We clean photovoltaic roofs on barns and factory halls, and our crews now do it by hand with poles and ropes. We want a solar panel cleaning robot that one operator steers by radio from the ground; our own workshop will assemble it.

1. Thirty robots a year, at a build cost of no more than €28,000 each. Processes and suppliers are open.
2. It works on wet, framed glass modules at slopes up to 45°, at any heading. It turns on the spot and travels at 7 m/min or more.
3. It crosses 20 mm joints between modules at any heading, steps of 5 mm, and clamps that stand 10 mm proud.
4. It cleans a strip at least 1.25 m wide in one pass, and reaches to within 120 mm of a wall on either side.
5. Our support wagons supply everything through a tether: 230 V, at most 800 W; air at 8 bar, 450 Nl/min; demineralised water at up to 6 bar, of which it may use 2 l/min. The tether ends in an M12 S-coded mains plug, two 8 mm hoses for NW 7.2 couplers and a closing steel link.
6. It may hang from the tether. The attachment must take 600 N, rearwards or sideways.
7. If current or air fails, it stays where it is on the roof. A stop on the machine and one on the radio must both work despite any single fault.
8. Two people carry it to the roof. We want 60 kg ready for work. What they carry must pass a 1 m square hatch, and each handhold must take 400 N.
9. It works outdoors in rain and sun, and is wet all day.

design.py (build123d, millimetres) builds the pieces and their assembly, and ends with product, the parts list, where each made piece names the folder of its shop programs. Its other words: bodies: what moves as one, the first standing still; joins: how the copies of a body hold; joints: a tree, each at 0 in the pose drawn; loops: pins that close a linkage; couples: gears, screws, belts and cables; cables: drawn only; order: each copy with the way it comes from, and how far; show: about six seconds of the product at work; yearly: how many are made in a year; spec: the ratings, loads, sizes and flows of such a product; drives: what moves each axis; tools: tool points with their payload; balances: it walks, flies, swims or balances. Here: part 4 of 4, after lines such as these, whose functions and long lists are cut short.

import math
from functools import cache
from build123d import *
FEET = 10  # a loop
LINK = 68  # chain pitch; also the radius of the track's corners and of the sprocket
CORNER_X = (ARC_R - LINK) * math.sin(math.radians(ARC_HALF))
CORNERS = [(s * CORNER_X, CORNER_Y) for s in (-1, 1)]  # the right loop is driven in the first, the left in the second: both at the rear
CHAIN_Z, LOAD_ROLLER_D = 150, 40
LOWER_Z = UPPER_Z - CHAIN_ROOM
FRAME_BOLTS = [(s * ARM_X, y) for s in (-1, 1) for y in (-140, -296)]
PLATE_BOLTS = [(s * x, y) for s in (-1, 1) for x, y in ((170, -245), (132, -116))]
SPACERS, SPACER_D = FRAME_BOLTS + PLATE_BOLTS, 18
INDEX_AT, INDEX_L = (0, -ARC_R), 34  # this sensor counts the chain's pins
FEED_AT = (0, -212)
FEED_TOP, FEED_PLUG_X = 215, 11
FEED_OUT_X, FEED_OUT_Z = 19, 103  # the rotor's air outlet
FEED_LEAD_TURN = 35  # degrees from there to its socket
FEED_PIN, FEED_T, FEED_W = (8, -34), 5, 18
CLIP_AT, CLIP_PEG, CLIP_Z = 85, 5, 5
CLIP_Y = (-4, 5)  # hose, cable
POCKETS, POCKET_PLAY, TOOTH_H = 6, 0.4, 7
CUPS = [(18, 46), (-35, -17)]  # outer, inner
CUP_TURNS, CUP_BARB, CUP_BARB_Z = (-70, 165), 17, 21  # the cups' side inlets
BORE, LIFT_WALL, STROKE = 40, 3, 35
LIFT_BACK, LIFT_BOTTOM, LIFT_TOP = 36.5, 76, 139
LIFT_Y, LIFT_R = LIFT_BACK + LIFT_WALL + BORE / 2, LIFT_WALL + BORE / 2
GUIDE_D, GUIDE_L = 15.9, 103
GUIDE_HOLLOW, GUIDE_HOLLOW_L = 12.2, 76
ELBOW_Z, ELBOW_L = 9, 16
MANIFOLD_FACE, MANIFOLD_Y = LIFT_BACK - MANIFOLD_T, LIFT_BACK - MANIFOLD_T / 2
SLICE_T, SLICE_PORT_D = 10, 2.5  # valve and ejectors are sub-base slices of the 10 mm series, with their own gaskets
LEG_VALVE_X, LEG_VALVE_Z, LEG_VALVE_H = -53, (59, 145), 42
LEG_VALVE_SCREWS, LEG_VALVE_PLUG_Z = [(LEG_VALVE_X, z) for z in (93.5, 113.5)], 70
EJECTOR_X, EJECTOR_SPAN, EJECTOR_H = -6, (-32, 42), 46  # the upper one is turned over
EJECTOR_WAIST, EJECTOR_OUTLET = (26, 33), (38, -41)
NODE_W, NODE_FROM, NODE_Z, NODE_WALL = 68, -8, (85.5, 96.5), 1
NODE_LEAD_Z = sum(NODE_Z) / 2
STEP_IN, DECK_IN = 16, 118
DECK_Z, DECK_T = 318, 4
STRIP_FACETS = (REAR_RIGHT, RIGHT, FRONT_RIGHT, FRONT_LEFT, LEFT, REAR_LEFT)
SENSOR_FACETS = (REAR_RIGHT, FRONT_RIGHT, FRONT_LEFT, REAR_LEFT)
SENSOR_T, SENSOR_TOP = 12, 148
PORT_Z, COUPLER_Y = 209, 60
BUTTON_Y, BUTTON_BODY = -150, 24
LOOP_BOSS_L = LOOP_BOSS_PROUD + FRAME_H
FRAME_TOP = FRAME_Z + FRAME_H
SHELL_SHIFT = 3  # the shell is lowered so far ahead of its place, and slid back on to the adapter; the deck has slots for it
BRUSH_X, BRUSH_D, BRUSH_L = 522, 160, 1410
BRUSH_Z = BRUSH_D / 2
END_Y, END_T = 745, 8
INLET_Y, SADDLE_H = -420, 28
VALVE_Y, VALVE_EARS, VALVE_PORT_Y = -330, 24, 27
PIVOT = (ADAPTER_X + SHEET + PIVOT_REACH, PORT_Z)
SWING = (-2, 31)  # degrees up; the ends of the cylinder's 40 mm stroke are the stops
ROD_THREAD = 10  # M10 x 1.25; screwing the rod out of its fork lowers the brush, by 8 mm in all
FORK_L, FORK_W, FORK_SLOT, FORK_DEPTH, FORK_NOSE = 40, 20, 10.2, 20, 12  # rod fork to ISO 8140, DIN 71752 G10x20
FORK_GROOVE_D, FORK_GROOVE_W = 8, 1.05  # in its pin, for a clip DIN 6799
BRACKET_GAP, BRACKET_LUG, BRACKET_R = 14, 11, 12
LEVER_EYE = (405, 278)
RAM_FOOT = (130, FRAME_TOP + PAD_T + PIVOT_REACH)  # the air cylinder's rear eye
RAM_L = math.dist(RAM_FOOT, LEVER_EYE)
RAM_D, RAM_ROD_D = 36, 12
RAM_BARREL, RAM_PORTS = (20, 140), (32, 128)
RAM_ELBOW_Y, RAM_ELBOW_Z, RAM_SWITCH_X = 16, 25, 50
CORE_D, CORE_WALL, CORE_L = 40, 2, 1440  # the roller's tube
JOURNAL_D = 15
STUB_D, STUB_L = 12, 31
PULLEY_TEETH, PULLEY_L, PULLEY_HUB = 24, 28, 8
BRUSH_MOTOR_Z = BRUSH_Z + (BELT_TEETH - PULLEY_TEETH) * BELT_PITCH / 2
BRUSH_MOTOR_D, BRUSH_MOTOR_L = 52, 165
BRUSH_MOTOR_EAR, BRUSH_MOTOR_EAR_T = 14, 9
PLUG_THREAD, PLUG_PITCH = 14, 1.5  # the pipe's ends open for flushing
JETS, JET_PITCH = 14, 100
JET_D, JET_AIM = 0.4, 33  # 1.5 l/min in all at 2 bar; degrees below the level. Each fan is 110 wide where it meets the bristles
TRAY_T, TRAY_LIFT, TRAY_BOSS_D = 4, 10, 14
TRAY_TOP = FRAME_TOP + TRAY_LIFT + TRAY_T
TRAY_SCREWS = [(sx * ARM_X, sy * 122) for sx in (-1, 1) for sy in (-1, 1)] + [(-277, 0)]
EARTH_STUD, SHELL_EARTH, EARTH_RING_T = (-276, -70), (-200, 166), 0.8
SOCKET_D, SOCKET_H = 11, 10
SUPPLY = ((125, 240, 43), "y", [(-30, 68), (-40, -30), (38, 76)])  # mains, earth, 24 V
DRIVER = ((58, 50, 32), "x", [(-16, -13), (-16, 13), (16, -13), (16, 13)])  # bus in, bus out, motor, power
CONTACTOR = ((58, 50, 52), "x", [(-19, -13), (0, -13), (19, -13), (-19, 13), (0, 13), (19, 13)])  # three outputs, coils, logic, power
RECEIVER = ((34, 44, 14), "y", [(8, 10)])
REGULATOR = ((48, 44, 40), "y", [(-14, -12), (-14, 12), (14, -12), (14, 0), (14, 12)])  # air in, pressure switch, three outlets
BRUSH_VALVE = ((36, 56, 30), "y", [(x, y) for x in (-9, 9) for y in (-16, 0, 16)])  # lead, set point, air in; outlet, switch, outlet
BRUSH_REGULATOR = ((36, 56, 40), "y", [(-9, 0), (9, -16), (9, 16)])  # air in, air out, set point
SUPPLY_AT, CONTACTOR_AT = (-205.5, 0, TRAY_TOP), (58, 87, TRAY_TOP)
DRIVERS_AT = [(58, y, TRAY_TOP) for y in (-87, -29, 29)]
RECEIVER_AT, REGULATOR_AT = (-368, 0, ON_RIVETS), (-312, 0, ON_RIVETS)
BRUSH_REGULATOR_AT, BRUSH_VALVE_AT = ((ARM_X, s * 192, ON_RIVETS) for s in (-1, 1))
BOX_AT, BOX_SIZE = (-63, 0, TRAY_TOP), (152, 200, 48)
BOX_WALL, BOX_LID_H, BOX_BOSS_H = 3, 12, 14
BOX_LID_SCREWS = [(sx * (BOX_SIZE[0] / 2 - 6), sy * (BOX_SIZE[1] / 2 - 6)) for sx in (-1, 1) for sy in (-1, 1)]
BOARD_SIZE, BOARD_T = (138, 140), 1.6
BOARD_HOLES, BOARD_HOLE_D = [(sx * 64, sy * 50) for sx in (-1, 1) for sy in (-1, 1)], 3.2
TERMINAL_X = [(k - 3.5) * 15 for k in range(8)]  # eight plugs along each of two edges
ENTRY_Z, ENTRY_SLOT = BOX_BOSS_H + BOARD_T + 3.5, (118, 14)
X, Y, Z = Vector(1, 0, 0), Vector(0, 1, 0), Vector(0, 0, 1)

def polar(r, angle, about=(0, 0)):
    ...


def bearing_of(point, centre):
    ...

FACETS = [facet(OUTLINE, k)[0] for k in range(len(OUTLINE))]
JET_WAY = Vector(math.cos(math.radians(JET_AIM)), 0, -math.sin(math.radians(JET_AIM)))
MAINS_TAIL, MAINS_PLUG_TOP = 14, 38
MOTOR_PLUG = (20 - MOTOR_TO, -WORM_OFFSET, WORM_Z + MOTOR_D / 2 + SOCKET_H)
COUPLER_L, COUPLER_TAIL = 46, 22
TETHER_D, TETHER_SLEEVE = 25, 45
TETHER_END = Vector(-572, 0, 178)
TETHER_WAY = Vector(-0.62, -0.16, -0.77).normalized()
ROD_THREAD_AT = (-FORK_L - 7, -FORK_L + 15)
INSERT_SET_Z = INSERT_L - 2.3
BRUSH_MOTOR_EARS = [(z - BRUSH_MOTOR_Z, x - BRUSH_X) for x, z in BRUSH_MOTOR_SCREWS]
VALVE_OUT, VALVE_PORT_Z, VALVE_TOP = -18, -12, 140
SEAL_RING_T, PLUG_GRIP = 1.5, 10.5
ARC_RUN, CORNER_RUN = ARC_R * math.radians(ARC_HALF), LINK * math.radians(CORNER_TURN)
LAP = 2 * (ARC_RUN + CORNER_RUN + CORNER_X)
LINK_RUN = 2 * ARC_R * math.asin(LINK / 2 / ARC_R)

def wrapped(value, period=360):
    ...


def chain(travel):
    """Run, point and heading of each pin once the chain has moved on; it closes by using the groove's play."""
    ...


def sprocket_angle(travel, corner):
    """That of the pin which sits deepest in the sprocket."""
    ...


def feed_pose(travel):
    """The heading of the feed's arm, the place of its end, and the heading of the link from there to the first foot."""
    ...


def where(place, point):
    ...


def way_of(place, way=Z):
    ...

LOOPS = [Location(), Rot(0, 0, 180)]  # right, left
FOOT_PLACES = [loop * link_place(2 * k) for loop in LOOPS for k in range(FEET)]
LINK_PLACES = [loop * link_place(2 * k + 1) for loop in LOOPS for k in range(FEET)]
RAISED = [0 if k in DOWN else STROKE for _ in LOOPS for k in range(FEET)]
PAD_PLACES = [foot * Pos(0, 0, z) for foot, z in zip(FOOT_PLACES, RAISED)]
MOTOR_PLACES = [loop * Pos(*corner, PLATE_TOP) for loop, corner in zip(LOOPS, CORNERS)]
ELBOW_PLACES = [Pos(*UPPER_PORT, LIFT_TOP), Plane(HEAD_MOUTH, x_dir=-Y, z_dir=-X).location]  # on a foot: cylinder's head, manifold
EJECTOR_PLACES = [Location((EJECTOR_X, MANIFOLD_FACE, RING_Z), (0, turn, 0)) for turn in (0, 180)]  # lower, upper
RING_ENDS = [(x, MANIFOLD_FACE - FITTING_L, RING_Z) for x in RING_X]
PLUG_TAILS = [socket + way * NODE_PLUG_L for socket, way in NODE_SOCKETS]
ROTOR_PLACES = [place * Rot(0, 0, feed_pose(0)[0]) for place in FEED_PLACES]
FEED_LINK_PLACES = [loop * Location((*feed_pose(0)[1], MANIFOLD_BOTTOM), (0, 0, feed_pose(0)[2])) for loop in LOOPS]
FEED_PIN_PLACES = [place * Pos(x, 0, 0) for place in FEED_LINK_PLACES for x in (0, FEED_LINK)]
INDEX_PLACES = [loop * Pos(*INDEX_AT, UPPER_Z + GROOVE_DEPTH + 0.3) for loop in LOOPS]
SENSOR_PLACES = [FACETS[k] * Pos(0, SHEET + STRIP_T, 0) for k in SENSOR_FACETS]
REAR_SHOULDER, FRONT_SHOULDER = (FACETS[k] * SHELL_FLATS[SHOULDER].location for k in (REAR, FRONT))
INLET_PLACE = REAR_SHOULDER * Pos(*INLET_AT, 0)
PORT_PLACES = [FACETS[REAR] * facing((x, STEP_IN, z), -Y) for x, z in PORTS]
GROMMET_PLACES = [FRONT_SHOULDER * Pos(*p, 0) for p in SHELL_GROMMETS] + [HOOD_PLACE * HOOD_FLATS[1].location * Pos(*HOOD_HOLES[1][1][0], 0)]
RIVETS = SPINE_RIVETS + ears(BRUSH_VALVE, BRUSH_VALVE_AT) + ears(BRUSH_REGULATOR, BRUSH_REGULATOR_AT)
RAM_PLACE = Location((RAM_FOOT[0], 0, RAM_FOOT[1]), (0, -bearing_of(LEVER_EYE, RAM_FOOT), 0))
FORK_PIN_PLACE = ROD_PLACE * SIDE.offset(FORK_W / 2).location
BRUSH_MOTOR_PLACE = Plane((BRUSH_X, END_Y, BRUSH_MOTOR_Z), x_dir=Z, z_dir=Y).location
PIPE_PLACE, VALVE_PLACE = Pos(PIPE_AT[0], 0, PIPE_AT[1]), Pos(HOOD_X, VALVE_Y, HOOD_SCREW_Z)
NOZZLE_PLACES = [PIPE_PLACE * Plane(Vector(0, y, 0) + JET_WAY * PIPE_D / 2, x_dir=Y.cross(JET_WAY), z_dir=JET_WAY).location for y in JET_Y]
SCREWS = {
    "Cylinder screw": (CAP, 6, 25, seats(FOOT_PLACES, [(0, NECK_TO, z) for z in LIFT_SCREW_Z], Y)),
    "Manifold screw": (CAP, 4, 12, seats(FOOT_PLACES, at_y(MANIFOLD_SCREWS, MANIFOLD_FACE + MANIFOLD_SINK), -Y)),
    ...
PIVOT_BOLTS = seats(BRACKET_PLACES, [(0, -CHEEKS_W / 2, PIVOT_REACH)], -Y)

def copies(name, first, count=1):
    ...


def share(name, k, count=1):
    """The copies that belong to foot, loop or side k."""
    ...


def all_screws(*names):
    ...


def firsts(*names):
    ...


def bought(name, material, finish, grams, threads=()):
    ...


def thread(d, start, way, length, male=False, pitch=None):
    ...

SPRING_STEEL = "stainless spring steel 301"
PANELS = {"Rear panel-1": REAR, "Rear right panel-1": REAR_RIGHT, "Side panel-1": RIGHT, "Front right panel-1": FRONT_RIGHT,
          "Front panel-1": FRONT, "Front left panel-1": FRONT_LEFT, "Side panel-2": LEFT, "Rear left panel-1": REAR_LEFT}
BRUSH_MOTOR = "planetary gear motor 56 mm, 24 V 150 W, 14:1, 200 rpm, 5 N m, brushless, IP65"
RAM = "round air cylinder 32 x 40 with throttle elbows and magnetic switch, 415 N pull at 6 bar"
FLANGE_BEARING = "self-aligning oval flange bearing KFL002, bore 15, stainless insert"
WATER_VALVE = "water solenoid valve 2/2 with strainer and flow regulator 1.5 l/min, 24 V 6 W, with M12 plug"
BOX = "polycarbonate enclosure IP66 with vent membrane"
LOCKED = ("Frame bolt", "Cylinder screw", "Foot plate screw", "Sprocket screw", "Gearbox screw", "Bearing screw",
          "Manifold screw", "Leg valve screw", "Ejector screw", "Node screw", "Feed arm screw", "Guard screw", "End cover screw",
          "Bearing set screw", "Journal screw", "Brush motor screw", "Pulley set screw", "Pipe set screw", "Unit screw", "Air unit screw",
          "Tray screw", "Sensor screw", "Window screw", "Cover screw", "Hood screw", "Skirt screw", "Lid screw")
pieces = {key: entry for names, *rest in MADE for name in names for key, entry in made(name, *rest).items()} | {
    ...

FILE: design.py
    "Brush regulator": bought("proportional pressure regulator 0 to 6 bar, relieving, set by 0 to 5 V, 24 V 3 W, IP65", "aluminium",
                              "aluminium", 130),
    "Control box": bought(BOX, "PC", "light grey plastic", 235, [thread(4, (*p, BOX_SIZE[2]), -Z, 10) for p in BOX_LID_SCREWS]
                          + [thread(3, (*p, BOX_BOSS_H), -Z, 9) for p in BOARD_HOLES]),
    "Control box lid": bought(BOX, "PC", "clear", 135),
    "Cable entry": bought("slit cable entry strip for eight leads with their plugs on, IP65", "rubber EPDM", "black rubber", 11),
    "Pivot bolt": bought("shoulder screw 10 x 25, M8, ISO 7379, stainless, with nylon patch", "stainless steel", "stainless steel", 31,
                         [thread(8, (0, 0, -BRACKET_LUG - BRACKET_GAP), -Z, 13, True)]),
    "Pivot bush": bought("flanged plain bush 10 x 12 x 12, flange 18, plastic", "acetal", "dark grey plastic", 0.9),
    "Lever bush": bought("plain bush 10 x 12 x 9, plastic", "acetal", "dark grey plastic", 0.5),
    "Brush cylinder": bought(RAM, "aluminium", "stainless steel", 330),
    "Brush cylinder rod": bought(RAM, "stainless steel", "stainless steel", 150,
                                 [thread(ROD_THREAD, (ROD_THREAD_AT[1], 0, 0), -X, ROD_THREAD_AT[1] - ROD_THREAD_AT[0], True, 1.25)]),
    "Rod fork": bought("rod fork ISO 8140, DIN 71752 G10x20, M10 x 1.25, stainless", "stainless steel", "stainless steel", 75,
                       [thread(ROD_THREAD, (-FORK_L, 0, 0), X, FORK_L - FORK_DEPTH, pitch=1.25)]),
    "Fork pin": bought("grooved pin 10 x 24 for rod fork G10x20, stainless", "stainless steel", "stainless steel", 17),
    "Fork clip": {"bought": f"DIN6799 {FORK_GROOVE_D}", "material": SPRING_STEEL},
    "Fork nut": {"bought": "ISO4035 M10x1.25", "material": "stainless steel"},
    "Roller brush": bought("cylinder brush 160 x 1410, bore 40, PP core, nylon bristles 0.15 mm", "PP", "white plastic", 2300),
    "Roller bearing housing": bought(FLANGE_BEARING, "zinc", "zinc steel", 60),
    "Roller bearing ring": bought(FLANGE_BEARING, "stainless steel", "stainless steel", 40,
                                  [thread(4, (0, -JOURNAL_D / 2, INSERT_SET_Z), -Y, 4.5)]),
    "Brush motor": bought(BRUSH_MOTOR, "aluminium", "black paint", 1450,
                          [thread(5, p, -Z, BRUSH_MOTOR_EAR_T) for p in BRUSH_MOTOR_EARS]),
    "Brush motor shaft": bought(BRUSH_MOTOR, "stainless steel", "stainless steel", 58),
    "Pulley": bought("timing pulley HTD 5M, 24 teeth, 15 mm belt, bore 12", "aluminium 6061", "aluminium", 59,
                     [thread(5, way * STUB_D / 2 + Z * PULLEY_HUB / 2, way, 7.5) for way in (X, Y)]),
    "Belt": bought("timing belt HTD 5M, 5 mm pitch, 15 wide, endless, 340 long, 68 teeth", "rubber", "black rubber",
                   18) | {"flexible": True},
    "Pipe plug": bought("screw plug DIN908 M14x1.5 with PTFE sealing ring, stainless", "stainless steel", "stainless steel", 19,
                        [thread(PLUG_THREAD, (0, 0, 0), -Z, PLUG_GRIP, True, PLUG_PITCH)]),
    "Inlet saddle": bought("pipe saddle clamp 18 mm with 8 mm hose port, stainless", "stainless steel", "stainless steel", 75),
    "Water valve": bought(WATER_VALVE, "PPS", "black plastic", 210),
    "Water valve plug": bought(WATER_VALVE, "stainless steel", "stainless steel", 25),
} | {name: {"bought": f"{standard} M{d}x{length}" + " with nylon patch" * (name in LOCKED), "material": "stainless steel",
            "finish": "stainless steel"} for name, (standard, d, length, _) in SCREWS.items()}

SIDES = ("right", "left")
bodies = {
    "frame": ["Spine-1"],
    "brush": [*firsts("Brush beam", "Lift lever", "Lever bush", "Hood", "Idle end plate", "Drive end plate", "Belt cover",
                      "Brush motor", "Belt", "Spray pipe", "Inlet saddle", "Water valve", "Water valve plug", "End cover", "Hub cap"),
              "Grommet-3", *copies("Nozzle", 0, JETS),
              *(copy for name in ("Swing arm", "Pivot bush", "Roller bearing housing", "Pipe hanger", "Pipe plug", "Guard arm", "Guard wheel")
                for copy in copies(name, 0, 2)),
              *all_screws("Arm screw", "Hanger screw", "Pipe set screw", "End plate screw", "Bearing screw", "Brush motor screw",
                          "Cover screw", "Hood screw", "Valve screw", "Guard screw", "End cover screw")],
    "roller": [*firsts("Roller tube", "Roller brush", "Idle journal", "Drive journal", "Pulley"), *share("Pulley set screw", 0, 2),
               *copies("Roller bearing ring", 0, 2),
               *all_screws("Bearing set screw", "Journal screw")],
    "brush motor shaft": ["Brush motor shaft-1", "Pulley-2", *share("Pulley set screw", 1, 2)],
    "brush cylinder": ["Brush cylinder-1"],
    "brush cylinder rod": ["Brush cylinder rod-1", "Rod fork-1", "Fork nut-1", "Fork pin-1", "Fork clip-1"],
}
RAM_STROKE = [math.dist(RAM_FOOT, polar(math.dist(PIVOT, LEVER_EYE), bearing_of(LEVER_EYE, PIVOT) + up, PIVOT)) - RAM_L
              for up in SWING[::-1]]


def hinge(name, on, moves, at, axis=(0, 0, 1), **more):
    return {"name": name, "type": "hinge", "on": on, "moves": moves, "at": at, "axis": axis, **more}


def drive(joint, by, rated, peak, speed, brake=False):
    return {"joint": joint, "by": by, "rated": rated, "peak": peak, "speed": speed, "brake": brake}


joints = [
    hinge("brush swing", "frame", "brush", (PIVOT[0], 0, PIVOT[1]), (0, -1, 0), range=SWING),
    hinge("brush cylinder tilt", "frame", "brush cylinder", (RAM_FOOT[0], 0, RAM_FOOT[1]), (0, -1, 0)),
    {"name": "brush cylinder stroke", "type": "slide", "on": "brush cylinder", "moves": "brush cylinder rod",
     "at": where(RAM_PLACE, (RAM_BARREL[1], 0, 0)), "axis": way_of(RAM_PLACE, X), "range": RAM_STROKE},
    hinge("brush motor", "brush", "brush motor shaft", (BRUSH_X, END_Y, BRUSH_MOTOR_Z), (0, -1, 0)),
    hinge("roller", "brush", "roller", (BRUSH_X, 0, BRUSH_Z), (0, -1, 0)),
]
loops = [{"between": ["brush cylinder rod", "brush"], "at": (LEVER_EYE[0], 0, LEVER_EYE[1]), "axis": (0, 1, 0)}]
# The cylinder acts 68 mm from the pivot, with 4.7 N m a bar as it pulls and 5.5 as it pushes. The brush unit's moment follows the heading:
# 16 N m up a 45 degree roof, 12 on the level, 9 across the roof and 1 down it. From the board's tilt sensor, the controller sets the
# brush regulator and picks the valve's side so that 5 N m remain: 2.4 bar on the rod side uphill, 0.7 bar on the head side downhill.
# So the unit rests on the cylinder's end stop with the bristles 4.5 mm into the glass, and 40 N at a guard wheel lift it over a clamp.
# It is raised with the full 6 bar, and lowered by easing the pressure off.
# A wheel meets the glass while its arm is still 11 mm clear of it, and the end plates 19 mm
drives = [drive("brush swing", firsts("Brush cylinder", "Brush cylinder rod"), 28, 28, 30),
          drive("brush motor", firsts("Brush motor", "Brush motor shaft"), 5, 10, 1200)]
joins = [
    # Frame and shell are TIG-welded
    *(["Spine-1", other, "weld"] for other in [*copies("Cross arm", 0, 4), "Adapter-1", "Tether anchor-1", "Cylinder pad-1",
                                               "Tray boss-5"]),
    *([f"{name}-{k}", f"Cross arm-{arm}", "weld"] for name in ("Deck post", "Tray boss") for k, arm in ((1, 4), (2, 1), (3, 3), (4, 2))),
    *([name, f"Cross arm-{arm}", "weld"] for k, arm in enumerate((4, 3, 2, 1)) for name in share("Loop boss", k, 2)),
    ["Tether anchor-1", "Eye boss-1", "weld"],
    *([name, "Deck-1", "weld"] for name in PANELS),
    *([a, b, "weld"] for a, b in zip(PANELS, [*PANELS][1:] + [*PANELS])),
    *([nut, "Spine-1", "stake"] for nut in copies("Rivet nut", 0, 4)),
    *([nut, f"Cross arm-{k}", "stake"] for k in (2, 3) for nut in share("Rivet nut", k, 2)),
    *([nut, "Rear panel-1", "press"] for nut in copies("Clinch nut", 0, 4)),
    ["Grommet-1", "Front panel-1", "snap"], ["Grommet-2", "Front panel-1", "snap"], ["Grommet-3", "Hood-1", "snap"],
    *([entry, "Control box-1", "snap"] for entry in copies("Cable entry", 0, 2)),
    *([f"Pivot bush-{k}", f"Swing arm-{k}", "press"] for k in (1, 2)), ["Lever bush-1", "Lift lever-1", "press"],
    ["Fork clip-1", "Fork pin-1", "snap"],
    ["Tether end-1", "Eye bolt-1", "linked"],  # it swings freely in the eye, and is drawn as it hangs
    ["Inlet saddle-1", "Spray pipe-1", "clamp"], ["Hub cap-1", "End cover-1", "snap"],
    ["Lid sign-1", "Lid-1", "glue"],
    # Epoxy takes up the journals' play in the tube; their screws carry the torque from there to the brush
    ["Idle journal-1", "Roller tube-1", "glue"], ["Drive journal-1", "Roller tube-1", "glue"],
]


def link_name(side, k):
    return f"{side} {'link' if k % 2 else 'foot'} {k // 2 + 1}"


def bend(travel, k):
    return wrapped(chain(travel)[k][2] - chain(travel)[k - 1][2])


# The copies that each foot has
ON_FOOT = {"Foot holder": 1, "Chain pin": 2, "Lower guide bearing": 2, "Upper guide bearing": 2, "Load roller": 2, "Lift cylinder": 1,
           "Cylinder screw": 2, "Guide bush": 4, "Cylinder cap": 1, "Cap O-ring": 1, "Rod seal": 1, "Cap circlip": 1, "Air elbow": 2,
           "Foot manifold": 1, "Manifold screw": 2, "Supply gallery plug": 2, "Rod gallery plug": 1, "Port O-ring": 1, "Ring fitting": 2,
           "Leg valve": 1, "Leg valve screw": 2, "Ejector": 2, "Ejector screw": 4, "Node box": 1, "Node board": 1, "Node screw": 2}
ON_CUPS = {"Foot plate": 1, "Piston rod": 1, "Piston": 1, "Guide rod": 2, "Rod magnet": 1, "Foot plate screw": 3, "Suction cup": 2}


def on_sockets(f):
    """What is screwed on a foot's two sockets."""
    n, k = divmod(f, FEET)
    return share("Node plug", 2 * f - n) + (share("Node plug", 2 * f - n + 1) if k < FEET - 1 else share("Node cap", n))


def plates(n):
    return [f"{SIDES[n].capitalize()} {level} track plate-1" for level in ("lower", "upper")]


# On open glass the controller keeps the loops half a foot pitch apart, so that five feet stand at least. With the brush raised and at
# the worst heading, one foot is pulled off with 310 N and its cups hold 700 N; one is pressed down with 480 N and its leg gives 750 N.
# Its more loaded roller then takes 400 N, at 38 MPa, and a guide roller up to 490 N of its 900.
# On wet glass a cup holds about 150 N sideways by its tread. Across the slope, pull and yaw ask 600 N: ten cups hold over twice that.
# From the tilt sensor and the places of the cups that report vacuum, the controller works out each foot's load. A foot lets go only
# if the rest hold twice theirs; a cup that leaks counts for push alone.
# A leg lands with air on both sides of its piston, which leaves 120 N. If its node reads the full stroke, the rod side is vented and
# the piston stands on its end stop; if it stops short, on a clamp or a higher module, both check valves lock it there.
# The cups' lips reach a module that lies up to 6 mm lower.
for n, (side, loop, corner) in enumerate(zip(SIDES, LOOPS, CORNERS)):
    on_shaft = ("Loop motor shaft", "Sprocket", "Sprocket hub", "Pilot bearing inner ring")
    bodies[f"{side} sprocket"] = [copy for name in on_shaft for copy in share(name, n)] + share("Sprocket screw", n, 3)
    bodies[f"{side} feed rotor"] = [*share("Rotary feed rotor", n), *share("Feed arm", n), *share("Feed pin", 2 * n),
                                    *share("Feed arm screw", 2 * n, 2)]
    bodies[f"{side} feed link"] = share("Feed link", n) + share("Hose clip", n)
    joins += [[*share("Pilot bearing inner ring", n), *share("Sprocket hub", n), "press"],
              [*share("Hose clip", n), *share("Feed link", n), "snap"],
              [*share("Blanking plug", n), *share("Ring fitting", 2 * (n + 1) * FEET - 1), "press"]]
    # Toughened acrylic holds the wear bands; a worn one is warmed and pulled out
    joins += [[band, plate, "glue"] for name in ("Outer wear band", "Inner wear band") for band, plate in zip(share(name, n, 2), plates(n))]
    joints += [hinge(f"{side} loop", "frame", f"{side} sprocket", where(loop, (*corner, CHAIN_Z))),
               hinge(f"{side} feed", "frame", f"{side} feed rotor", where(loop, (*FEED_AT, LOWER_Z)), limp=True, range=(-360, 360)),
               hinge(f"{side} feed elbow", f"{side} feed rotor", f"{side} feed link", tuple(FEED_PIN_PLACES[2 * n].position), limp=True,
                     range=(-45, 90)),
               hinge(f"{side} feed pin", f"{side} feed link", link_name(side, 0), tuple(FEED_PIN_PLACES[2 * n + 1].position), limp=True,
                     range=(-120, 20))]
    joints += [hinge(f"{side} pin {k}", link_name(side, k - 1), link_name(side, k), where(loop, (*chain(0)[k][1], CHAIN_Z)), limp=True,
                     range=(-1 - bend(0, k), 61 - bend(0, k)))
               for k in range(1, 2 * FEET)]
    loops.append({"between": [link_name(side, 2 * FEET - 1), link_name(side, 0)], "at": where(loop, (*chain(0)[0][1], CHAIN_Z)),
                  "axis": (0, 0, 1)})
    drives.append(drive(f"{side} loop", share("Loop motor", n) + share("Loop motor shaft", n), 24, 45, 120, brake=True))
    for k in range(FEET):
        f, foot, pad = n * FEET + k, link_name(side, 2 * k), f"{side} cups {k + 1}"
        bodies[foot] = [copy for name, count in ON_FOOT.items() for copy in share(name, f, count)] + on_sockets(f)
        bodies[link_name(side, 2 * k + 1)] = share("Chain link", f)
        bodies[pad] = [copy for name, count in ON_CUPS.items() for copy in share(name, f, count)]
        joins += [[*share("Lift cylinder", f), bush, "press"] for bush in share("Guide bush", f, 4)]
        joins += [[*share("Lift cylinder", f), *share("Cap circlip", f), "snap"], [*share("Node board", f), *share("Node box", f), "glue"],
                  [*share("Rod magnet", f), *share("Guide rod", 2 * f + 1), "glue"]]
        for pin, low, high in zip(*(share(name, f, 2) for name in ("Chain pin", "Lower guide bearing", "Upper guide bearing"))):
            joins += [[pin, other, "press"] for other in (*share("Foot holder", f), low, high)]
        joints.append({"name": f"{side} lift {k + 1}", "type": "slide", "on": foot, "moves": pad, "axis": (0, 0, 1),
                       "at": where(FOOT_PLACES[f], (0, LIFT_Y, LIFT_BOTTOM)), "range": (-RAISED[f], STROKE - RAISED[f])})
        # Rated by its push, which carries the robot; it lifts the foot, once the cups are blown off, with 630 N
        drives.append(drive(f"{side} lift {k + 1}", share("Lift cylinder", f) + share("Piston", f), 750, 750, 250))
    bodies[link_name(side, 0)] += share("Feed lug", n) + share("Feed pin", 2 * n + 1) + share("Feed arm screw", 2 * n + 1, 2)
    bodies[link_name(side, 2 * FEET - 2)] += share("Blanking plug", n)


# ---- Order of assembly
def put(names, way=Z, travel=60):
    return {"put": names if isinstance(names, list) else [names], "from": tuple(way), "travel": travel}


def group(name, first, steps, way=Z, travel=100):
    return [{"group": name, "steps": [{"put": first if isinstance(first, list) else [first]}, *steps]}, put(f"@{name}", way, travel)]


def driven(name, first=0, count=None):
    """Steps for some screws of one name: those that point the same way go in together."""
    _, _, length, places = SCREWS[name]
    ways = {}
    for k in range(first, first + count if count else len(places)):
        ways.setdefault(tuple(round(v, 4) + 0 for v in way_of(places[k])), []).append(f"{name}-{k + 1}")
    return [put(names, way, length + 5) for way, names in ways.items()]


def manifold_steps(f):
    """The manifold is plugged and leak-tested, and takes its slices once it is on the cylinder. The node brings its cable to the next foot."""
    along, out = (Vector(way_of(FOOT_PLACES[f], way)) for way in (X, Y))
    n, k = divmod(f, FEET)
    steps = [put(share("Supply gallery plug", 2 * f) + share("Rod gallery plug", f), -along, 10), put(share("Air elbow", 2 * f + 1), -along, 10),
             put(share("Supply gallery plug", 2 * f + 1), along, 10), put(share("Ring fitting", f, 2), -out, 10),
             put(share("Port O-ring", f), out, 5)]
    if k == 0:
        steps += [put(share("Feed lug", n), -Z, 10), *driven("Feed arm screw", 4 * n + 2, 2)]
    if k == FEET - 1:
        steps.append(put(share("Blanking plug", n), -out, 20))
    return [*group(f"manifold {f + 1}", share("Foot manifold", f), steps, -out, 15), *driven("Manifold screw", 2 * f, 2),
            put(share("Leg valve", f), out, 15), *driven("Leg valve screw", 2 * f, 2),
            *(put(ejector, -out, 15) for ejector in share("Ejector", f, 2)), *driven("Ejector screw", 4 * f, 4),
            *group(f"node {f + 1}", share("Node box", f), [put(share("Node board", f), Z, 15), put(on_sockets(f)[1], -along, 40)], -out, 15),
            *driven("Node screw", 2 * f, 2)]

def leg_steps(f):
    """A leg is built and tested on the bench, and screwed to its holder from outside.

    A fitting sleeve covers the circlip's groove while the piston goes in. The guide rods stand in their bushes, held by their flats,
    when their screws are tightened.
    """
    return group(f"leg {f + 1}", share("Lift cylinder", f), [
        put(share("Guide bush", 2 * f, 2), -Z, 15), put(share("Guide bush", 2 * f + 1, 2), Z, 15), put(share("Air elbow", 2 * f), Z, 10),
        *group(f"piston {f + 1}", share("Piston rod", f), [put(share("Piston", f), Z, 15)], -Z, 70),
        *group(f"cap {f + 1}", share("Cylinder cap", f), [put(share("Cap O-ring", f), Z, 10), put(share("Rod seal", f), Z, 10)], -Z, 55),
        put(share("Cap circlip", f), -Z, 50),
        put(share("Guide rod", f, 2), -Z, GUIDE_L), put(share("Rod magnet", f), Z, GUIDE_HOLLOW_L + 5),
        put(share("Foot plate", f), -Z, 10), *driven("Foot plate screw", 3 * f, 3), put(share("Suction cup", f, 2), -Z, 15),
        *manifold_steps(f),
    ], way_of(FOOT_PLACES[f], Y), 70) + driven("Cylinder screw", 2 * f, 2)


def loop_steps(n):
    """The bare chain is laid into the lower groove, and the sprocket into the chain before its upper rollers are pressed on.

    Motor and legs go on once the plates are closed; the first leg, whose cup lies under a frame bolt, once the loop is on the frame.
    """
    side, feet = SIDES[n], range(n * FEET, (n + 1) * FEET)
    chain_steps = [put(share("Chain link", f), way_of(LINK_PLACES[f], -Y), 40) for f in feet]
    chain_steps += [put(share("Chain pin", n, 2 * FEET)), put(share("Lower guide bearing", n, 2 * FEET), -Z, 10),
                    *(put(share("Load roller", f, 2), way_of(FOOT_PLACES[f], Y), 25) for f in feet)]
    (lower, upper), bands = plates(n), [share("Outer wear band", 2 * n + k) + share("Inner wear band", 2 * n + k) for k in range(2)]
    ring_steps = [put(on_sockets(f)[0], way_of(FOOT_PLACES[f], X), 10) for f in feet]
    feed_steps = [put(share("Feed arm", n), -Z, 10), put(share("Feed pin", 2 * n), Z, 15), put(share("Hose clip", n), Z, 10)]
    return group(f"{side} loop", lower, [
        put(bands[0], Z, 10), put(share("Plate spacer", n, len(SPACERS)), Z, 10),
        put(share("Rotary feed stator", n) + share("Rotary feed rotor", n)), *driven("Feed screw", 3 * n, 3),
        *group(f"{side} chain", share("Foot holder", n, FEET), chain_steps, Z, 60),
        *group(f"{side} sprocket", share("Sprocket hub", n), [
            put(share("Sprocket", n), Z, 30), *driven("Sprocket screw", 3 * n, 3),
            put(share("Pilot bearing inner ring", n) + share("Pilot bearing outer ring", n), -Z, 10)], Z, 60),
        put(share("Upper guide bearing", n, 2 * FEET), Z, 10),
        *group(f"{side} upper plate", upper, [put(bands[1], -Z, 10)], Z, 60), *driven("Plate bolt", len(PLATE_BOLTS) * n, len(PLATE_BOLTS)),
        put(share("Loop motor", n) + share("Loop motor shaft", n)), *driven("Gearbox screw", 4 * n, 4), put(share("Index sensor", n), Z, 10),
        *group(f"{side} feed arm", share("Feed link", n), feed_steps, -Z, 30), *driven("Feed arm screw", 4 * n, 2),
        *(step for f in feet[1:] for step in leg_steps(f)),
    ], -Z, 80) + [*driven("Frame bolt", 4 * n, 4), *leg_steps(feet[0]), put(share("Feed pin", 2 * n + 1), Z, 12), *ring_steps]


def inwards(k):
    return way_of(FACETS[k], Y)


SHOULDER_OUT = way_of(REAR_SHOULDER)
shell_steps = [
    *(put(name, way_of(FACETS[k], -Y), 30) for name, k in PANELS.items()),
    put(copies("Clinch nut", 0, 4), way_of(REAR_SHOULDER, -Z), 10), put(copies("Grommet", 0, 2), way_of(FRONT_SHOULDER), 15),
    *(put(f"Skirt strip-{i + 1}", inwards(k), 20) for i, k in enumerate(STRIP_FACETS)), put("Rear strip-1", X, 20), *driven("Skirt screw"),
    *(put(f"Edge sensor-{i + 1}", inwards(k), 20) for i, k in enumerate(SENSOR_FACETS)), *driven("Sensor screw"),
    put(copies("Handle", 0, 4), Z, 20), *driven("Handle screw"),
    put("Mains inlet-1", SHOULDER_OUT, 20), put("Panel nut-4", way_of(REAR_SHOULDER, -Z), 15),
    put("Toothed washer-2", -Z, 10), put("Earth terminal-2", -Z, 10), *driven("Earth screw", 1, 1),
    put("Window-1", SHOULDER_OUT, 20), *driven("Window screw"),
    *(put(share("Coupler", k) + share("Coupler sleeve", k), -X, 40) for k in range(2)), put("Stop button-1", -X, 40),
    put(copies("Panel nut", 0, 3), X, 30),
]
tray_steps = [
    put(firsts("Power supply", "Contactor", "Control box", "Toothed washer") + copies("Motor driver", 0, 3), Z, 20), *driven("Unit screw"),
    put("Earth terminal-1", Z, 10), *driven("Earth screw", 0, 1),
    put("Controller board-1"), *driven("Board screw"), put("Cable entry-1", Y, 15), put("Cable entry-2", -Y, 15),
    put("Control box lid-1", Z, 20), *driven("Box lid screw"),
]
brush_steps = [
    put(copies("Swing arm", 0, 2) + ["Lift lever-1"], -X, 20), *driven("Arm screw"),
    put("Pivot bush-1", -Y, 20), put(["Pivot bush-2", "Lever bush-1"], Y, 20),
    *group("spray bar", "Spray pipe-1", [put("Inlet saddle-1", -Y, 300), put("Pipe hanger-1", -Y, 250), put("Pipe hanger-2", Y, 250),
                                         *driven("Pipe set screw"), put(copies("Nozzle", 0, JETS), JET_WAY, 10),
                                         put("Pipe plug-1", -Y, 15), put("Pipe plug-2", Y, 15)], -Z, 20), *driven("Hanger screw"),
    *group("drive end", "Drive end plate-1", [put(["Roller bearing housing-2", "Roller bearing ring-2"], -Y, 20),
                                              *driven("Bearing screw", 2, 2),
                                              put(firsts("Brush motor", "Brush motor shaft"), -Y, 50), *driven("Brush motor screw"),
                                              put("Guard arm-2", -Y, 10), *driven("Guard screw", 2, 2), put("Guard wheel-2", -Y, 15)], Y, 40),
    *driven("End plate screw", 2, 2),
    *group("roller", "Roller tube-1", [put("Roller brush-1", Y, CORE_L), put("Idle journal-1", -Y, 40), put("Drive journal-1", Y, 40),
                                       *driven("Journal screw")], -Y, 70),
    *group("idle end", "Idle end plate-1", [put(firsts("Roller bearing housing", "Roller bearing ring"), Y, 20),
                                            *driven("Bearing screw", 0, 2), put(firsts("Guard arm", "End cover"), -Y, 10),
                                            *driven("Guard screw", 0, 2), *driven("End cover screw"), put("Guard wheel-1", Y, 25),
                                            put("Hub cap-1", -Y, 10)], -Y, 40),
    *driven("End plate screw", 0, 2), *driven("Bearing set screw"),
    # The endless belt is laid round both pulleys, and they go on their shafts together; the motor is then slid up and its screws tightened
    *group("belt drive", copies("Pulley", 0, 2), [{"put": ["Belt-1"], "in_place": "wound"}], Y, 40), *driven("Pulley set screw"),
    put("Belt cover-1", Y, 50), *driven("Cover screw"),
    put("Hood-1", Z, 220), *driven("Hood screw"), put("Grommet-3", way_of(GROMMET_PLACES[2]), 15),
    put(firsts("Water valve", "Water valve plug"), -X, 20), *driven("Valve screw"),
]
order = [
    {"put": ["Spine-1"]}, put(copies("Cross arm", 0, 2), Y, 20), put(copies("Cross arm", 2, 2), -Y, 20), put("Adapter-1", X, 20),
    put("Tether anchor-1", -X, 20), put("Eye boss-1", -X, 20), put(copies("Loop boss", 0, 2 * len(FRAME_BOLTS)), -Z, LOOP_BOSS_L),
    put(copies("Deck post", 0, 4) + copies("Tray boss", 0, len(TRAY_SCREWS)) + ["Cylinder pad-1"], Z, 20),
    put(copies("Rivet nut", 0, len(RIVETS)), Z, 15),
    *loop_steps(0), *loop_steps(1),
    put(firsts("Radio receiver", "Air regulator", "Brush valve", "Brush regulator"), Z, 20), *driven("Air unit screw"),
    group("shell", "Deck-1", shell_steps)[0], {"put": ["@shell"], "path": [(SHELL_SHIFT, 0, 0), (0, 0, 260)]}, *driven("Deck screw"),
    put(firsts("Eye bolt", "Tether end"), -X, 45), put("Mains plug-1", SHOULDER_OUT, 20),
    put(copies("Pivot bracket", 0, 2), X, 20), *driven("Bracket screw"),
    group("brush cylinder", "Pivot bracket-3",
          [put(firsts("Brush cylinder", "Brush cylinder rod"), Z, 40), put("Pivot bolt-3", -Y, 45), put("Fork nut-1", way_of(RAM_PLACE, X), 25),
           put("Rod fork-1", way_of(RAM_PLACE, X), 25)])[0],
    {"put": ["@brush cylinder"], "path": [(-215, 0, 0), (0, 0, 150)]}, *driven("Ram screw"),
    *group("electrics", "Tray-1", tray_steps, Z, 120), *driven("Tray screw"),
    *group("brush unit", "Brush beam-1", brush_steps, X, 80),
    *(put(f"Pivot bolt-{k + 1}", way_of(PIVOT_BOLTS[k]), 45) for k in range(2)),
    put("Fork pin-1", -Y, 30), put("Fork clip-1", way_of(FORK_PIN_PLACE, Y), 15),
    put("Lid-1", Z, 30), *driven("Lid screw"), put("Lid sign-1", Z, 20),
]


def foot_height(travel, k, straight):
    """A foot is down while it is on the run that grips, and rises over the next 30 mm."""
    run = (chain(travel)[2 * k][0] + chain(travel)[2 * k + 1][0]) / 2
    beyond = abs(wrapped(run - LAP / 2, LAP)) - CORNER_X + LINK / 2 if straight else abs(wrapped(run, LAP)) - ARC_RUN + LINK / 2
    return STROKE * min(max(beyond / 30, 0), 1)


CLOSING_PINS = (7, 14)  # these follow from the others, since the chain is closed


def stance(travels, straight):
    move = {}
    for side, travel, corner in zip(SIDES, travels, CORNERS):
        turns = 360 / POCKETS * travel / LINK_RUN
        move[f"{side} loop"] = turns + wrapped(sprocket_angle(travel, corner) - sprocket_angle(0, corner) - turns, 360 / POCKETS)
        (arm, _, link), (first_arm, _, first_link), lap = feed_pose(travel), feed_pose(0), 360 * travel / LAP
        move[f"{side} feed"] = lap + wrapped(arm - first_arm - lap)
        move[f"{side} feed elbow"] = wrapped(link - first_link - arm + first_arm)
        move[f"{side} feed pin"] = wrapped(chain(travel)[0][2] - chain(0)[0][2] - link + first_link)
        move |= {f"{side} pin {k}": bend(travel, k) - bend(0, k) for k in range(1, 2 * FEET) if k not in CLOSING_PINS}
        move |= {f"{side} lift {k + 1}": foot_height(travel, k, straight) - RAISED[k] for k in range(FEET)}
    return move


FRAMES, AHEAD, TICK = 21, 60, LINK_RUN / 8
show = [
    {"move": stance((0, 0), False) | {"brush swing": 20}, "seconds": 0.6},
    *({"move": stance((k * TICK, k * TICK), False), "seconds": 0.06, "steady": True} for k in range(1, FRAMES + 1)),
    {"move": stance((FRAMES * TICK, FRAMES * TICK), True) | {"brush swing": 0, "brush motor": 180}, "seconds": 0.6},
    *({"move": stance(((FRAMES + k) * TICK, (FRAMES - k) * TICK), True) | {"brush motor": 180 + 50 * k}, "seconds": 0.06, "steady": True}
      for k in range(1, AHEAD + 1)),
]


# ---- Cables and hoses
def laid(d, finish, corners, body="frame"):
    """A run through corners, each bent round a little over three diameters."""
    points = [Vector(p) for p in corners]
    ways = [(b - a).normalized() for a, b in zip(points, points[1:])]
    through = [(points[0], ways[0])]
    for point, before, after in zip(points[1:], ways, ways[1:]):
        back = BEND_RATIO * d * math.tan(math.radians(before.get_angle(after)) / 2)
        through += [(point - before * back, before), (point + after * back, after)]
    through.append((points[-1], ways[-1]))
    return {"d": d, "finish": finish, "through": [[body, tuple(p), tuple(way)] for p, way in through]}


def hung(d, finish, *stations):
    """A free run through stations of body, point and direction."""
    return {"d": d, "finish": finish, "through": [[body, tuple(Vector(p)), tuple(Vector(way).normalized())] for body, p, way in stations]}


def spliced(*runs):
    return runs[0] | {"through": [station for run in runs for station in run["through"]]}


def level(z, *points):
    return [(p[0], p[1], z) for p in points]


def arch(start, end, z, *via):
    return [start, *level(z, start, *via, end), end]


def plugs(unit, at):
    (_, _, height), _, spots = unit
    return [(at[0] + x, at[1] + y, at[2] + height + SOCKET_H) for x, y in spots]


def to_board(side, k, corners, y):
    """Along corners to y, and from there through the box's wall to plug k on that side."""
    x = BOX_AT[0] + TERMINAL_X[k]
    return [*corners, *level(LOOM_Z, (x, side * y), (x, side * (BOARD_SIZE[1] / 2 - 1)))]


def through_grommet(k, aside, inside, outside):
    return [where(GROMMET_PLACES[k], (aside, 0, z)) for z in (-inside, outside)]


BEND_RATIO = 3.1
LOOM_Z, HOSE_Z = TRAY_TOP + ENTRY_Z, FRAME_TOP + TRAY_LIFT / 2
BLACK, GREY, WHITE = "black rubber", "grey plastic", "light grey plastic"
BLUE, GREEN = "#1c6fd0 plastic", "#7aa82a plastic"
MAINS_IN, EARTH_OUT, POWER_OUT = plugs(SUPPLY, SUPPLY_AT)
*FUSED, COIL, LOGIC_OUT, POWER_IN = plugs(CONTACTOR, CONTACTOR_AT)
BUS_IN, BUS_OUT, MOTOR_OUT, DRIVER_IN = zip(*(plugs(DRIVER, at) for at in DRIVERS_AT))
MOTOR_IN = [where(place, MOTOR_PLUG) for place in MOTOR_PLACES]
AIR_IN, PRESSURE_SWITCH, *AIR_OUT = plugs(REGULATOR, REGULATOR_AT)
VALVE_COIL, VALVE_SET, VALVE_AIR, VALVE_HEAD, VALVE_SWITCH, VALVE_ROD = plugs(BRUSH_VALVE, BRUSH_VALVE_AT)
REGULATOR_IN, REGULATOR_OUT, REGULATOR_SET = plugs(BRUSH_REGULATOR, BRUSH_REGULATOR_AT)
RADIO, = plugs(RECEIVER, RECEIVER_AT)
AIR_TAIL, WATER_TAIL = sorted((where(place, (0, 0, -COUPLER_TAIL)) for place in PORT_PLACES[:2]), key=lambda p: p[1])
BUTTON_TAIL = where(PORT_PLACES[2], (0, 0, -BUTTON_BODY))
FEED_WIRES, FEED_AIR = ([(x, s * -FEED_AT[1], FEED_TOP + SOCKET_H) for s in (-1, 1)] for x in (-FEED_PLUG_X, FEED_PLUG_X))
VALVE_IN, VALVE_OUTLET = (where(VALVE_PLACE, (VALVE_OUT, s * VALVE_PORT_Y, VALVE_PORT_Z)) for s in (1, -1))
SADDLE = where(PIPE_PLACE, (0, INLET_Y, SADDLE_H))
UNDER_INLET = where(INLET_PLACE, (0, 0, -MAINS_TAIL - 12))
EARTH_LUG = (EARTH_STUD[0], EARTH_STUD[1] + 4.5, TRAY_TOP + 2.4)
SHELL_LUG = (SHELL_EARTH[0] - 4.5, SHELL_EARTH[1], DECK_Z - 2.4)
# Bows are lists of a point and a direction. The vacuum hoses are 100 long: those of a standing foot, and of a raised one
CUP_BOWS = {0: [[], [((-64, -10, 38), (-0.25, 0, -1))]], STROKE: [[((45, -14, 52), (0, 1, -0.9))], [((-81, -17, 72), (-0.1, 0.4, -1))]]}
TETHER_BOWS = [[((-556, -52, 240), (-0.3, -1, 0.2)), ((-540, -104, 226), (1, 0, -0.3))],
               [((-538, -28, 222), (0.6, -0.6, 0.4)), ((-502, -12, 240), (0, 1, 0)), ((-506, 40, 218), (0, 1, -0.4))]]
MAINS_BOW = [((-549, -58, 280), (1, -1, 0.9)), ((-458, 22, 295), (-0.15, 1, 0.35))]
# Between two feet the hose turns down out of one fitting and up into the next; it is 120 long, and a corner asks 71. The cable is 76 for 70
HOSE_BOWS, CABLE_BOW = [Vector(end) - (Y + Z) * BEND_RATIO * 6 for end in RING_ENDS], 9
# The feed's hose and cable, as point and heading: over the arm, over the link before the clip and behind it, and beside the first foot.
# The hose is 180 long to the clip and 160 from there; over a lap its two runs ask 149 and 141 at most
FEED_BOWS = [[((62, 22, 104), 25), ((15, 7, 13), 10), ((123, 8, 17), 0), ((46, -23, 105), 68)],
             [((60, 28, 110), 20), ((16, 6, 21), 5), ((108, 8, 9), 20), ((53, -36, 99), 22)]]
FEED_DROP = ((66, -13, 87), (-0.3, 0.8, -0.7))  # from there the cable turns down to its plug


def from_tether(aside):
    return "frame", TETHER_END + Vector(0, aside, 0), -TETHER_WAY


def from_sensor(k):
    """Up the inside of the skirt, clear of the feet."""
    middle = SENSOR_T / 2
    return [where(SENSOR_PLACES[k], (0, y, z))
            for y, z in ((middle, SENSOR_TOP), (middle, 168), (STEP_IN, 186), (STEP_IN, 220), (STEP_IN + 42, LOOM_Z))]


def side_loom(n, s):
    """Edge sensors, index sensor and slip ring of one side."""
    index = where(INDEX_PLACES[n], (0, 0, INDEX_L))
    return [laid(4, BLACK, to_board(s, 2, from_sensor(3 * n) + level(LOOM_Z, (-200, s * 262)), 225)),
            laid(4, BLACK, to_board(s, 3, [index, *level(LOOM_Z, index)], 200)),
            laid(5, GREY, to_board(s, 4, [FEED_WIRES[n], *level(LOOM_Z, FEED_WIRES[n])], 175)),
            laid(4, BLACK, to_board(s, 5, from_sensor(1 + n) + level(LOOM_Z, (200, s * 275), (50, s * 222)), 150))]


def unit_lines(place):
    """Within a foot: the hose to the cylinder's head, and the node's leads to the leg valve and the ejectors."""
    head, (x, y, z) = where(ELBOW_PLACES[0], (-ELBOW_L, 0, ELBOW_Z)), where(ELBOW_PLACES[1], (-ELBOW_L, 0, ELBOW_Z))
    low, aside, loop = NODE_LEAD_Z, MANIFOLD_FACE - 9, NODE_FROM - 7
    runs = [(4, BLUE, [(x, y, z), (x, head[1], z), (x, *head[1:]), head]),
            (2.5, BLACK, [(-NODE_W / 2, aside, low), *((LEG_VALVE_X, aside, height) for height in (low, LEG_VALVE_PLUG_Z)),
                          (LEG_VALVE_X, LIFT_BACK, LEG_VALVE_PLUG_Z)])]
    for ejector, start in zip(EJECTOR_PLACES, (EJECTOR_X - 9, EJECTOR_X + 9)):
        x, y, z = where(ejector, (0, -EJECTOR_WAIST[1], -SLICE_T / 2))
        runs.append((2, BLACK, [(start, NODE_FROM, low), (start, loop, low), (x, loop, z), (x, y, z)]))
    return [(d, finish, [where(place, p) for p in corners]) for d, finish, corners in runs]


def foot_lines(n, k):
    """Two vacuum hoses; the ring hose and ring cable, from the foot before or from the rotary feed."""
    side, f = SIDES[n], n * FEET + k
    foot, cups = link_name(side, 2 * k), f"{side} cups {k + 1}"

    def on(body, place, point, way):
        return body, where(place, point), way_of(place, Vector(way))

    lines = [hung(4, BLUE, on(foot, FOOT_PLACES[f], where(ejector, (*EJECTOR_OUTLET, -SLICE_T * (s > 0))), -Z),
                  *(on(foot if RAISED[f] else cups, FOOT_PLACES[f], *station) for station in bow),
                  on(cups, PAD_PLACES[f], (*polar(CUP_BARB, turn, cup), CUP_BARB_Z), (*polar(-1, turn), 0)))
             for s, ejector, cup, turn, bow in zip((1, -1), EJECTOR_PLACES, CUPS, CUP_TURNS, CUP_BOWS[RAISED[f]])]
    lines += [laid(*run, foot) for run in unit_lines(FOOT_PLACES[f])]
    x, _, z = (PLUG_TAILS[0] + PLUG_TAILS[1]) / 2
    if k:  # bows between ports beside the chain's pins, with length for a corner of the track
        before, link = (link_name(side, 2 * k - 2), FOOT_PLACES[f - 1]), (link_name(side, 2 * k - 1), LINK_PLACES[f - 1])
        starts = [[on(*before, RING_ENDS[1], -Y), on(*before, HOSE_BOWS[1], -Z), on(foot, FOOT_PLACES[f], HOSE_BOWS[0], Z)],
                  [on(*before, PLUG_TAILS[1], -X), on(*link, (x, CABLE_BOW + (bend(0, 2 * k - 1) + bend(0, 2 * k)) / 18, z), -X)]]
    else:
        rotor, link = (f"{side} feed rotor", ROTOR_PLACES[n] * Pos(0, 0, -LOWER_Z)), (f"{side} feed link", FEED_LINK_PLACES[n])
        starts, carriers = [], (rotor, link, link, (foot, FOOT_PLACES[f]))
        for turn, aside, stations in zip((0, FEED_LEAD_TURN), CLIP_Y, FEED_BOWS):
            bows = [on(*carrier, point, polar(1, heading)) for carrier, (point, heading) in zip(carriers, stations)]
            clip = [on(*link, (CLIP_AT + s * 5, aside, FEED_T + CLIP_Z), X) for s in (-1, 1)]
            starts.append([on(*rotor, (*polar(FEED_OUT_X, turn), FEED_OUT_Z), polar(1, turn)), *bows[:2], *clip, *bows[2:]])
        starts[1].append(on(foot, FOOT_PLACES[f], *FEED_DROP))
    return lines + [hung(6, BLUE, *starts[0], on(foot, FOOT_PLACES[f], RING_ENDS[0], Y)),
                    hung(4, GREY, *starts[1], on(foot, FOOT_PLACES[f], PLUG_TAILS[0], -X))]


# Rails
#   230 V, 3.5 A: 30 mA residual-current breaker and switch on the wagon, tether, mains plug, inlet, power supply (fused).
#     The inlet's earth goes to a screw of its own on the shell, the supply's to one on the tray, each on a toothed washer, greased
#   24 V, 22 A: power supply, two contactors in series, three fused outputs, three motor drivers; these share their peaks within that current
#   24 V, 3 A: the contactor box's unswitched output (5 A fuse), controller board J1; the board makes 5 V, 0.15 A for its logic.
#     Each ring of feet, the sensors, the radio, the valves and each stop channel have a fuse of their own, so one short leaves the others on
#   Stop circuit, two channels of 24 V, 0.25 A: each runs through a contact of the stop button (J2) and a relay of the radio (J9) to one
#     contactor (J16) and one relay on the board. Behind both relays hang the brush valve and regulator, the water valve and, through a
#     diode, the leg valves: no core of a ring reaches back to a channel. The controller reads both channels, the legs' rail and the
#     mirror contacts, and won't run while they disagree. Once a channel opens, the brakes close, the brush cylinder is blocked, the water
#     is shut off, and the check valves lock each leg
#   Air: 8 bar through the tether's 10 mm hose, coupler, regulator; from there 6 bar to both rotary feeds with their ring hoses, and to the
#     brush regulator, valve and cylinder. Only the ejectors of standing feet run: 150 Nl/min going ahead. Their valves latch, so without
#     current these run on and the others stay shut. Without air, each leg stays locked and each cup's check valve keeps its vacuum
#   Water, 1.5 l/min: tether, coupler, water valve, spray pipe, nozzles
# Loads and inputs; plugs with different jobs are of different kinds
#   Loop motors with their encoders and brakes, brush motor with its Hall sensors: one driver and one hybrid cable each; their bus is J8
#   Edge sensors J3, J6, J11, J14; index sensors J4, J12; pressure switch J10; radio receiver J9; contactors' coils and mirror contacts J16
#   Nodes of the feet: J5, J13, slip ring, ring cable. Each has a lead to its leg valve, and one to each ejector with its vacuum sensor
#   Water valve J7; brush valve, and through it the brush regulator and the cylinder's switch, J15; the tilt sensor is on the board
cables = [
    # Tether, its air and water hoses, mains lead and earth; the tether runs on to the supply wagon, and is cut short here
    hung(TETHER_D, BLACK, ("frame", TETHER_END + TETHER_WAY * TETHER_SLEEVE, TETHER_WAY), ("frame", (-690, -105, 15), (-0.42, -0.9, -0.04)),
         ("frame", (-735, -215, 13), (-0.36, -0.93, 0)), ("frame", (-800, -390, 13), (-0.35, -0.94, 0))),
    # The hoses are 230 long at least and the mains lead 350. With the link a quarter turn aside and drooping, they ask 210 and 320
    *(hung(8, GREY, from_tether(aside), *(("frame", *station) for station in bow), ("frame", Vector(tail) - X * (COUPLER_TAIL + COUPLER_L), X))
      for aside, tail, bow in zip((-9, 9), (AIR_TAIL, WATER_TAIL), TETHER_BOWS)),
    hung(8, BLACK, from_tether(0), *(("frame", *station) for station in MAINS_BOW),
         ("frame", where(INLET_PLACE, (0, 0, MAINS_PLUG_TOP)), way_of(INLET_PLACE, -Z))),
    laid(8, BLACK, [where(INLET_PLACE, (0, 0, -MAINS_TAIL)), UNDER_INLET, *arch((-292, MAINS_IN[1], UNDER_INLET[2]), MAINS_IN, 317)]),
    laid(3, GREEN, [where(INLET_PLACE, (-4, 0, -MAINS_TAIL)), where(INLET_PLACE, (-4, 0, -MAINS_TAIL - 12)), (-330, 110, 250),
                    (-250, *SHELL_LUG[1:]), SHELL_LUG]),
    laid(3, GREEN, [*arch(EARTH_OUT, (EARTH_LUG[0], EARTH_OUT[1], EARTH_LUG[2]), 302), EARTH_LUG]),
    # Power to the drivers, their bus, and the loop motors
    laid(8, BLACK, arch(POWER_OUT, POWER_IN, 326)),
    *(laid(5, BLACK, arch(a, b, z)) for a, b, z in zip(FUSED, DRIVER_IN, (344, 336, 317))),
    *(laid(4, GREY, arch(a, b, 294)) for a, b in zip(BUS_OUT, BUS_IN[1:])),
    laid(6, BLACK, [MOTOR_OUT[0], *level(303, MOTOR_OUT[0], (30, -150), (-150, -165)), *level(275, (-230, MOTOR_IN[0][1]), MOTOR_IN[0]), MOTOR_IN[0]]),
    laid(6, BLACK, arch(MOTOR_OUT[1], MOTOR_IN[1], 305)),
    # To the controller board
    laid(5, BLACK, to_board(-1, 0, arch(LOGIC_OUT, (-170, -142, LOOM_Z), 317), 142)),
    laid(4, BLACK, to_board(-1, 1, [BUTTON_TAIL, (-300, *BUTTON_TAIL[1:]), (-220, BUTTON_Y, LOOM_Z)], -BUTTON_Y)),
    laid(5, GREY, to_board(1, 0, [RADIO, *level(265, RADIO, (-330, 135))], 135)),
    laid(4, BLACK, to_board(1, 1, [PRESSURE_SWITCH, *level(288, PRESSURE_SWITCH, (-300, 150)), (-200, 150, LOOM_Z)], 150)),
    laid(4, BLACK, to_board(1, 6, [VALVE_COIL, *level(282, VALVE_COIL, (45, 150)), (25, 140, LOOM_Z)], 140)),
    *(laid(4, GREY, to_board(s, 7, arch(plug, (20, s * 122, LOOM_Z), z), 122)) for s, plug, z in ((-1, BUS_IN[0], 295), (1, COIL, 313))),
    laid(4, BLACK, arch(VALVE_SET, REGULATOR_SET, 296, (96, 140), (96, -140))),
    *side_loom(0, -1), *side_loom(1, 1),
    # Air
    laid(8, BLUE, [AIR_TAIL, (AIR_IN[0], AIR_TAIL[1] - 4, AIR_TAIL[2]), *level(300, (AIR_IN[0], AIR_TAIL[1] - 4), AIR_IN), AIR_IN]),
    *(laid(8, BLUE, arch(out, feed, 300, (-255, s * 100), (-140, s * 225))) for s, out, feed in zip((-1, 1), AIR_OUT[::2], FEED_AIR)),
    laid(6, BLUE, arch(AIR_OUT[1], REGULATOR_IN, 311, (-20, -120))),
    laid(6, BLUE, arch(REGULATOR_OUT, VALVE_AIR, 311, (108, -150), (108, 150))),
    *(spliced(laid(6, BLUE, [outlet, *level(port[2], outlet, (port[0], 110), (port[0], 80))]), hung(6, BLUE, ("brush cylinder", port, -Y)))
      for outlet, port in zip((VALVE_HEAD, VALVE_ROD), (where(RAM_PLACE, (x, RAM_ELBOW_Y, RAM_ELBOW_Z)) for x in RAM_PORTS))),
    spliced(laid(4, BLACK, [VALVE_SWITCH, *level(304, VALVE_SWITCH, (170, 120))]),
            hung(4, BLACK, ("brush cylinder", where(RAM_PLACE, (RAM_SWITCH_X, RAM_D / 2 + 6, 0)), -Y))),
    # Out to the brush unit, with slack for its swing: water, the valve's lead and the brush motor's
    spliced(laid(8, WHITE, [WATER_TAIL, (-370, *WATER_TAIL[1:]),
                            *level(HOSE_Z, (-330, COUPLER_Y), (-262, COUPLER_Y), (-130, -58), (200, -58), (270, -98)),
                            *through_grommet(0, 2.2, 36, 15)]),
            hung(8, WHITE, ("brush", (404, -205, 240), (0.2, -0.9, -0.4))),
            laid(8, WHITE, [(VALVE_IN[0], -262, 190), (VALVE_IN[0], -274, VALVE_IN[2]), VALVE_IN], "brush")),
    laid(8, WHITE, [VALVE_OUTLET, (*SADDLE[:2], VALVE_OUTLET[2]), SADDLE], "brush"),
    spliced(laid(4, GREY, to_board(-1, 6, [*through_grommet(0, -4.2, 25, 15)[::-1], (250, -118, LOOM_Z), (150, -140, LOOM_Z)], 140)[::-1]),
            hung(4, GREY, ("brush", (392, -245, 236), (0.3, -0.95, 0)),
                 ("brush", where(VALVE_PLACE, (VALVE_OUT, 5.5, VALVE_TOP - 10)), -Y))),
    spliced(laid(6, BLACK, [MOTOR_OUT[2], *level(302, MOTOR_OUT[2], (110, 50)), (250, 100, 240), *through_grommet(1, 0, 30, 15)]),
            hung(6, BLACK, ("brush", (430, 260, 250), (0.2, 1, -0.2))),
            laid(6, BLACK, [where(GROMMET_PLACES[2], (60, 0, 26)), *through_grommet(2, 0, 22, 26)[::-1], (BRUSH_X, 530, BRUSH_MOTOR_Z),
                            where(BRUSH_MOTOR_PLACE, (0, 0, -BRUSH_MOTOR_L - SOCKET_H))], "brush")),
    # The feet
    *(line for n in range(len(LOOPS)) for k in range(FEET) for line in foot_lines(n, k)),
]

product = {
    "name": "Solar panel cleaning robot",
    "yearly": 30,
    "pieces": pieces,
    "bodies": bodies,
    "joins": joins,
    "joints": joints,
    "loops": loops,
    "couples": [{"follows": "roller", "drive": "brush motor", "between": ["Pulley-1", "Pulley-2"], "belt": "Belt-1"}],
    "drives": drives,
    "tools": [{"on": "Roller brush-1", "at": (BRUSH_X, 0, 0), "payload_kg": 1}],  # the water in the bristles
    "balances": True,  # it walks
    "cables": cables,
    "order": order,
    "show": show,
    "spec": {"grams": 60000, "volts": 230, "watts": 800, "use": "outdoor, wet",
             # Carried by two people; on a 45 degree roof it can hang from its tether
             "loads": [{"on": "Handle-1", "newtons": 400, "way": (0, 0, 1)},
                       *({"on": "Eye bolt-1", "newtons": 600, "way": way} for way in ((-1, 0, 0), (0, 1, 0)))],
             "flows": [{"of": "water", "bar": 6, "in": where(PIPE_PLACE, (0, INLET_Y, SADDLE_H - 2)),
                        "out": where(NOZZLE_PLACES[-1], (0, 0, 2)), "bore": JET_D}]},
}
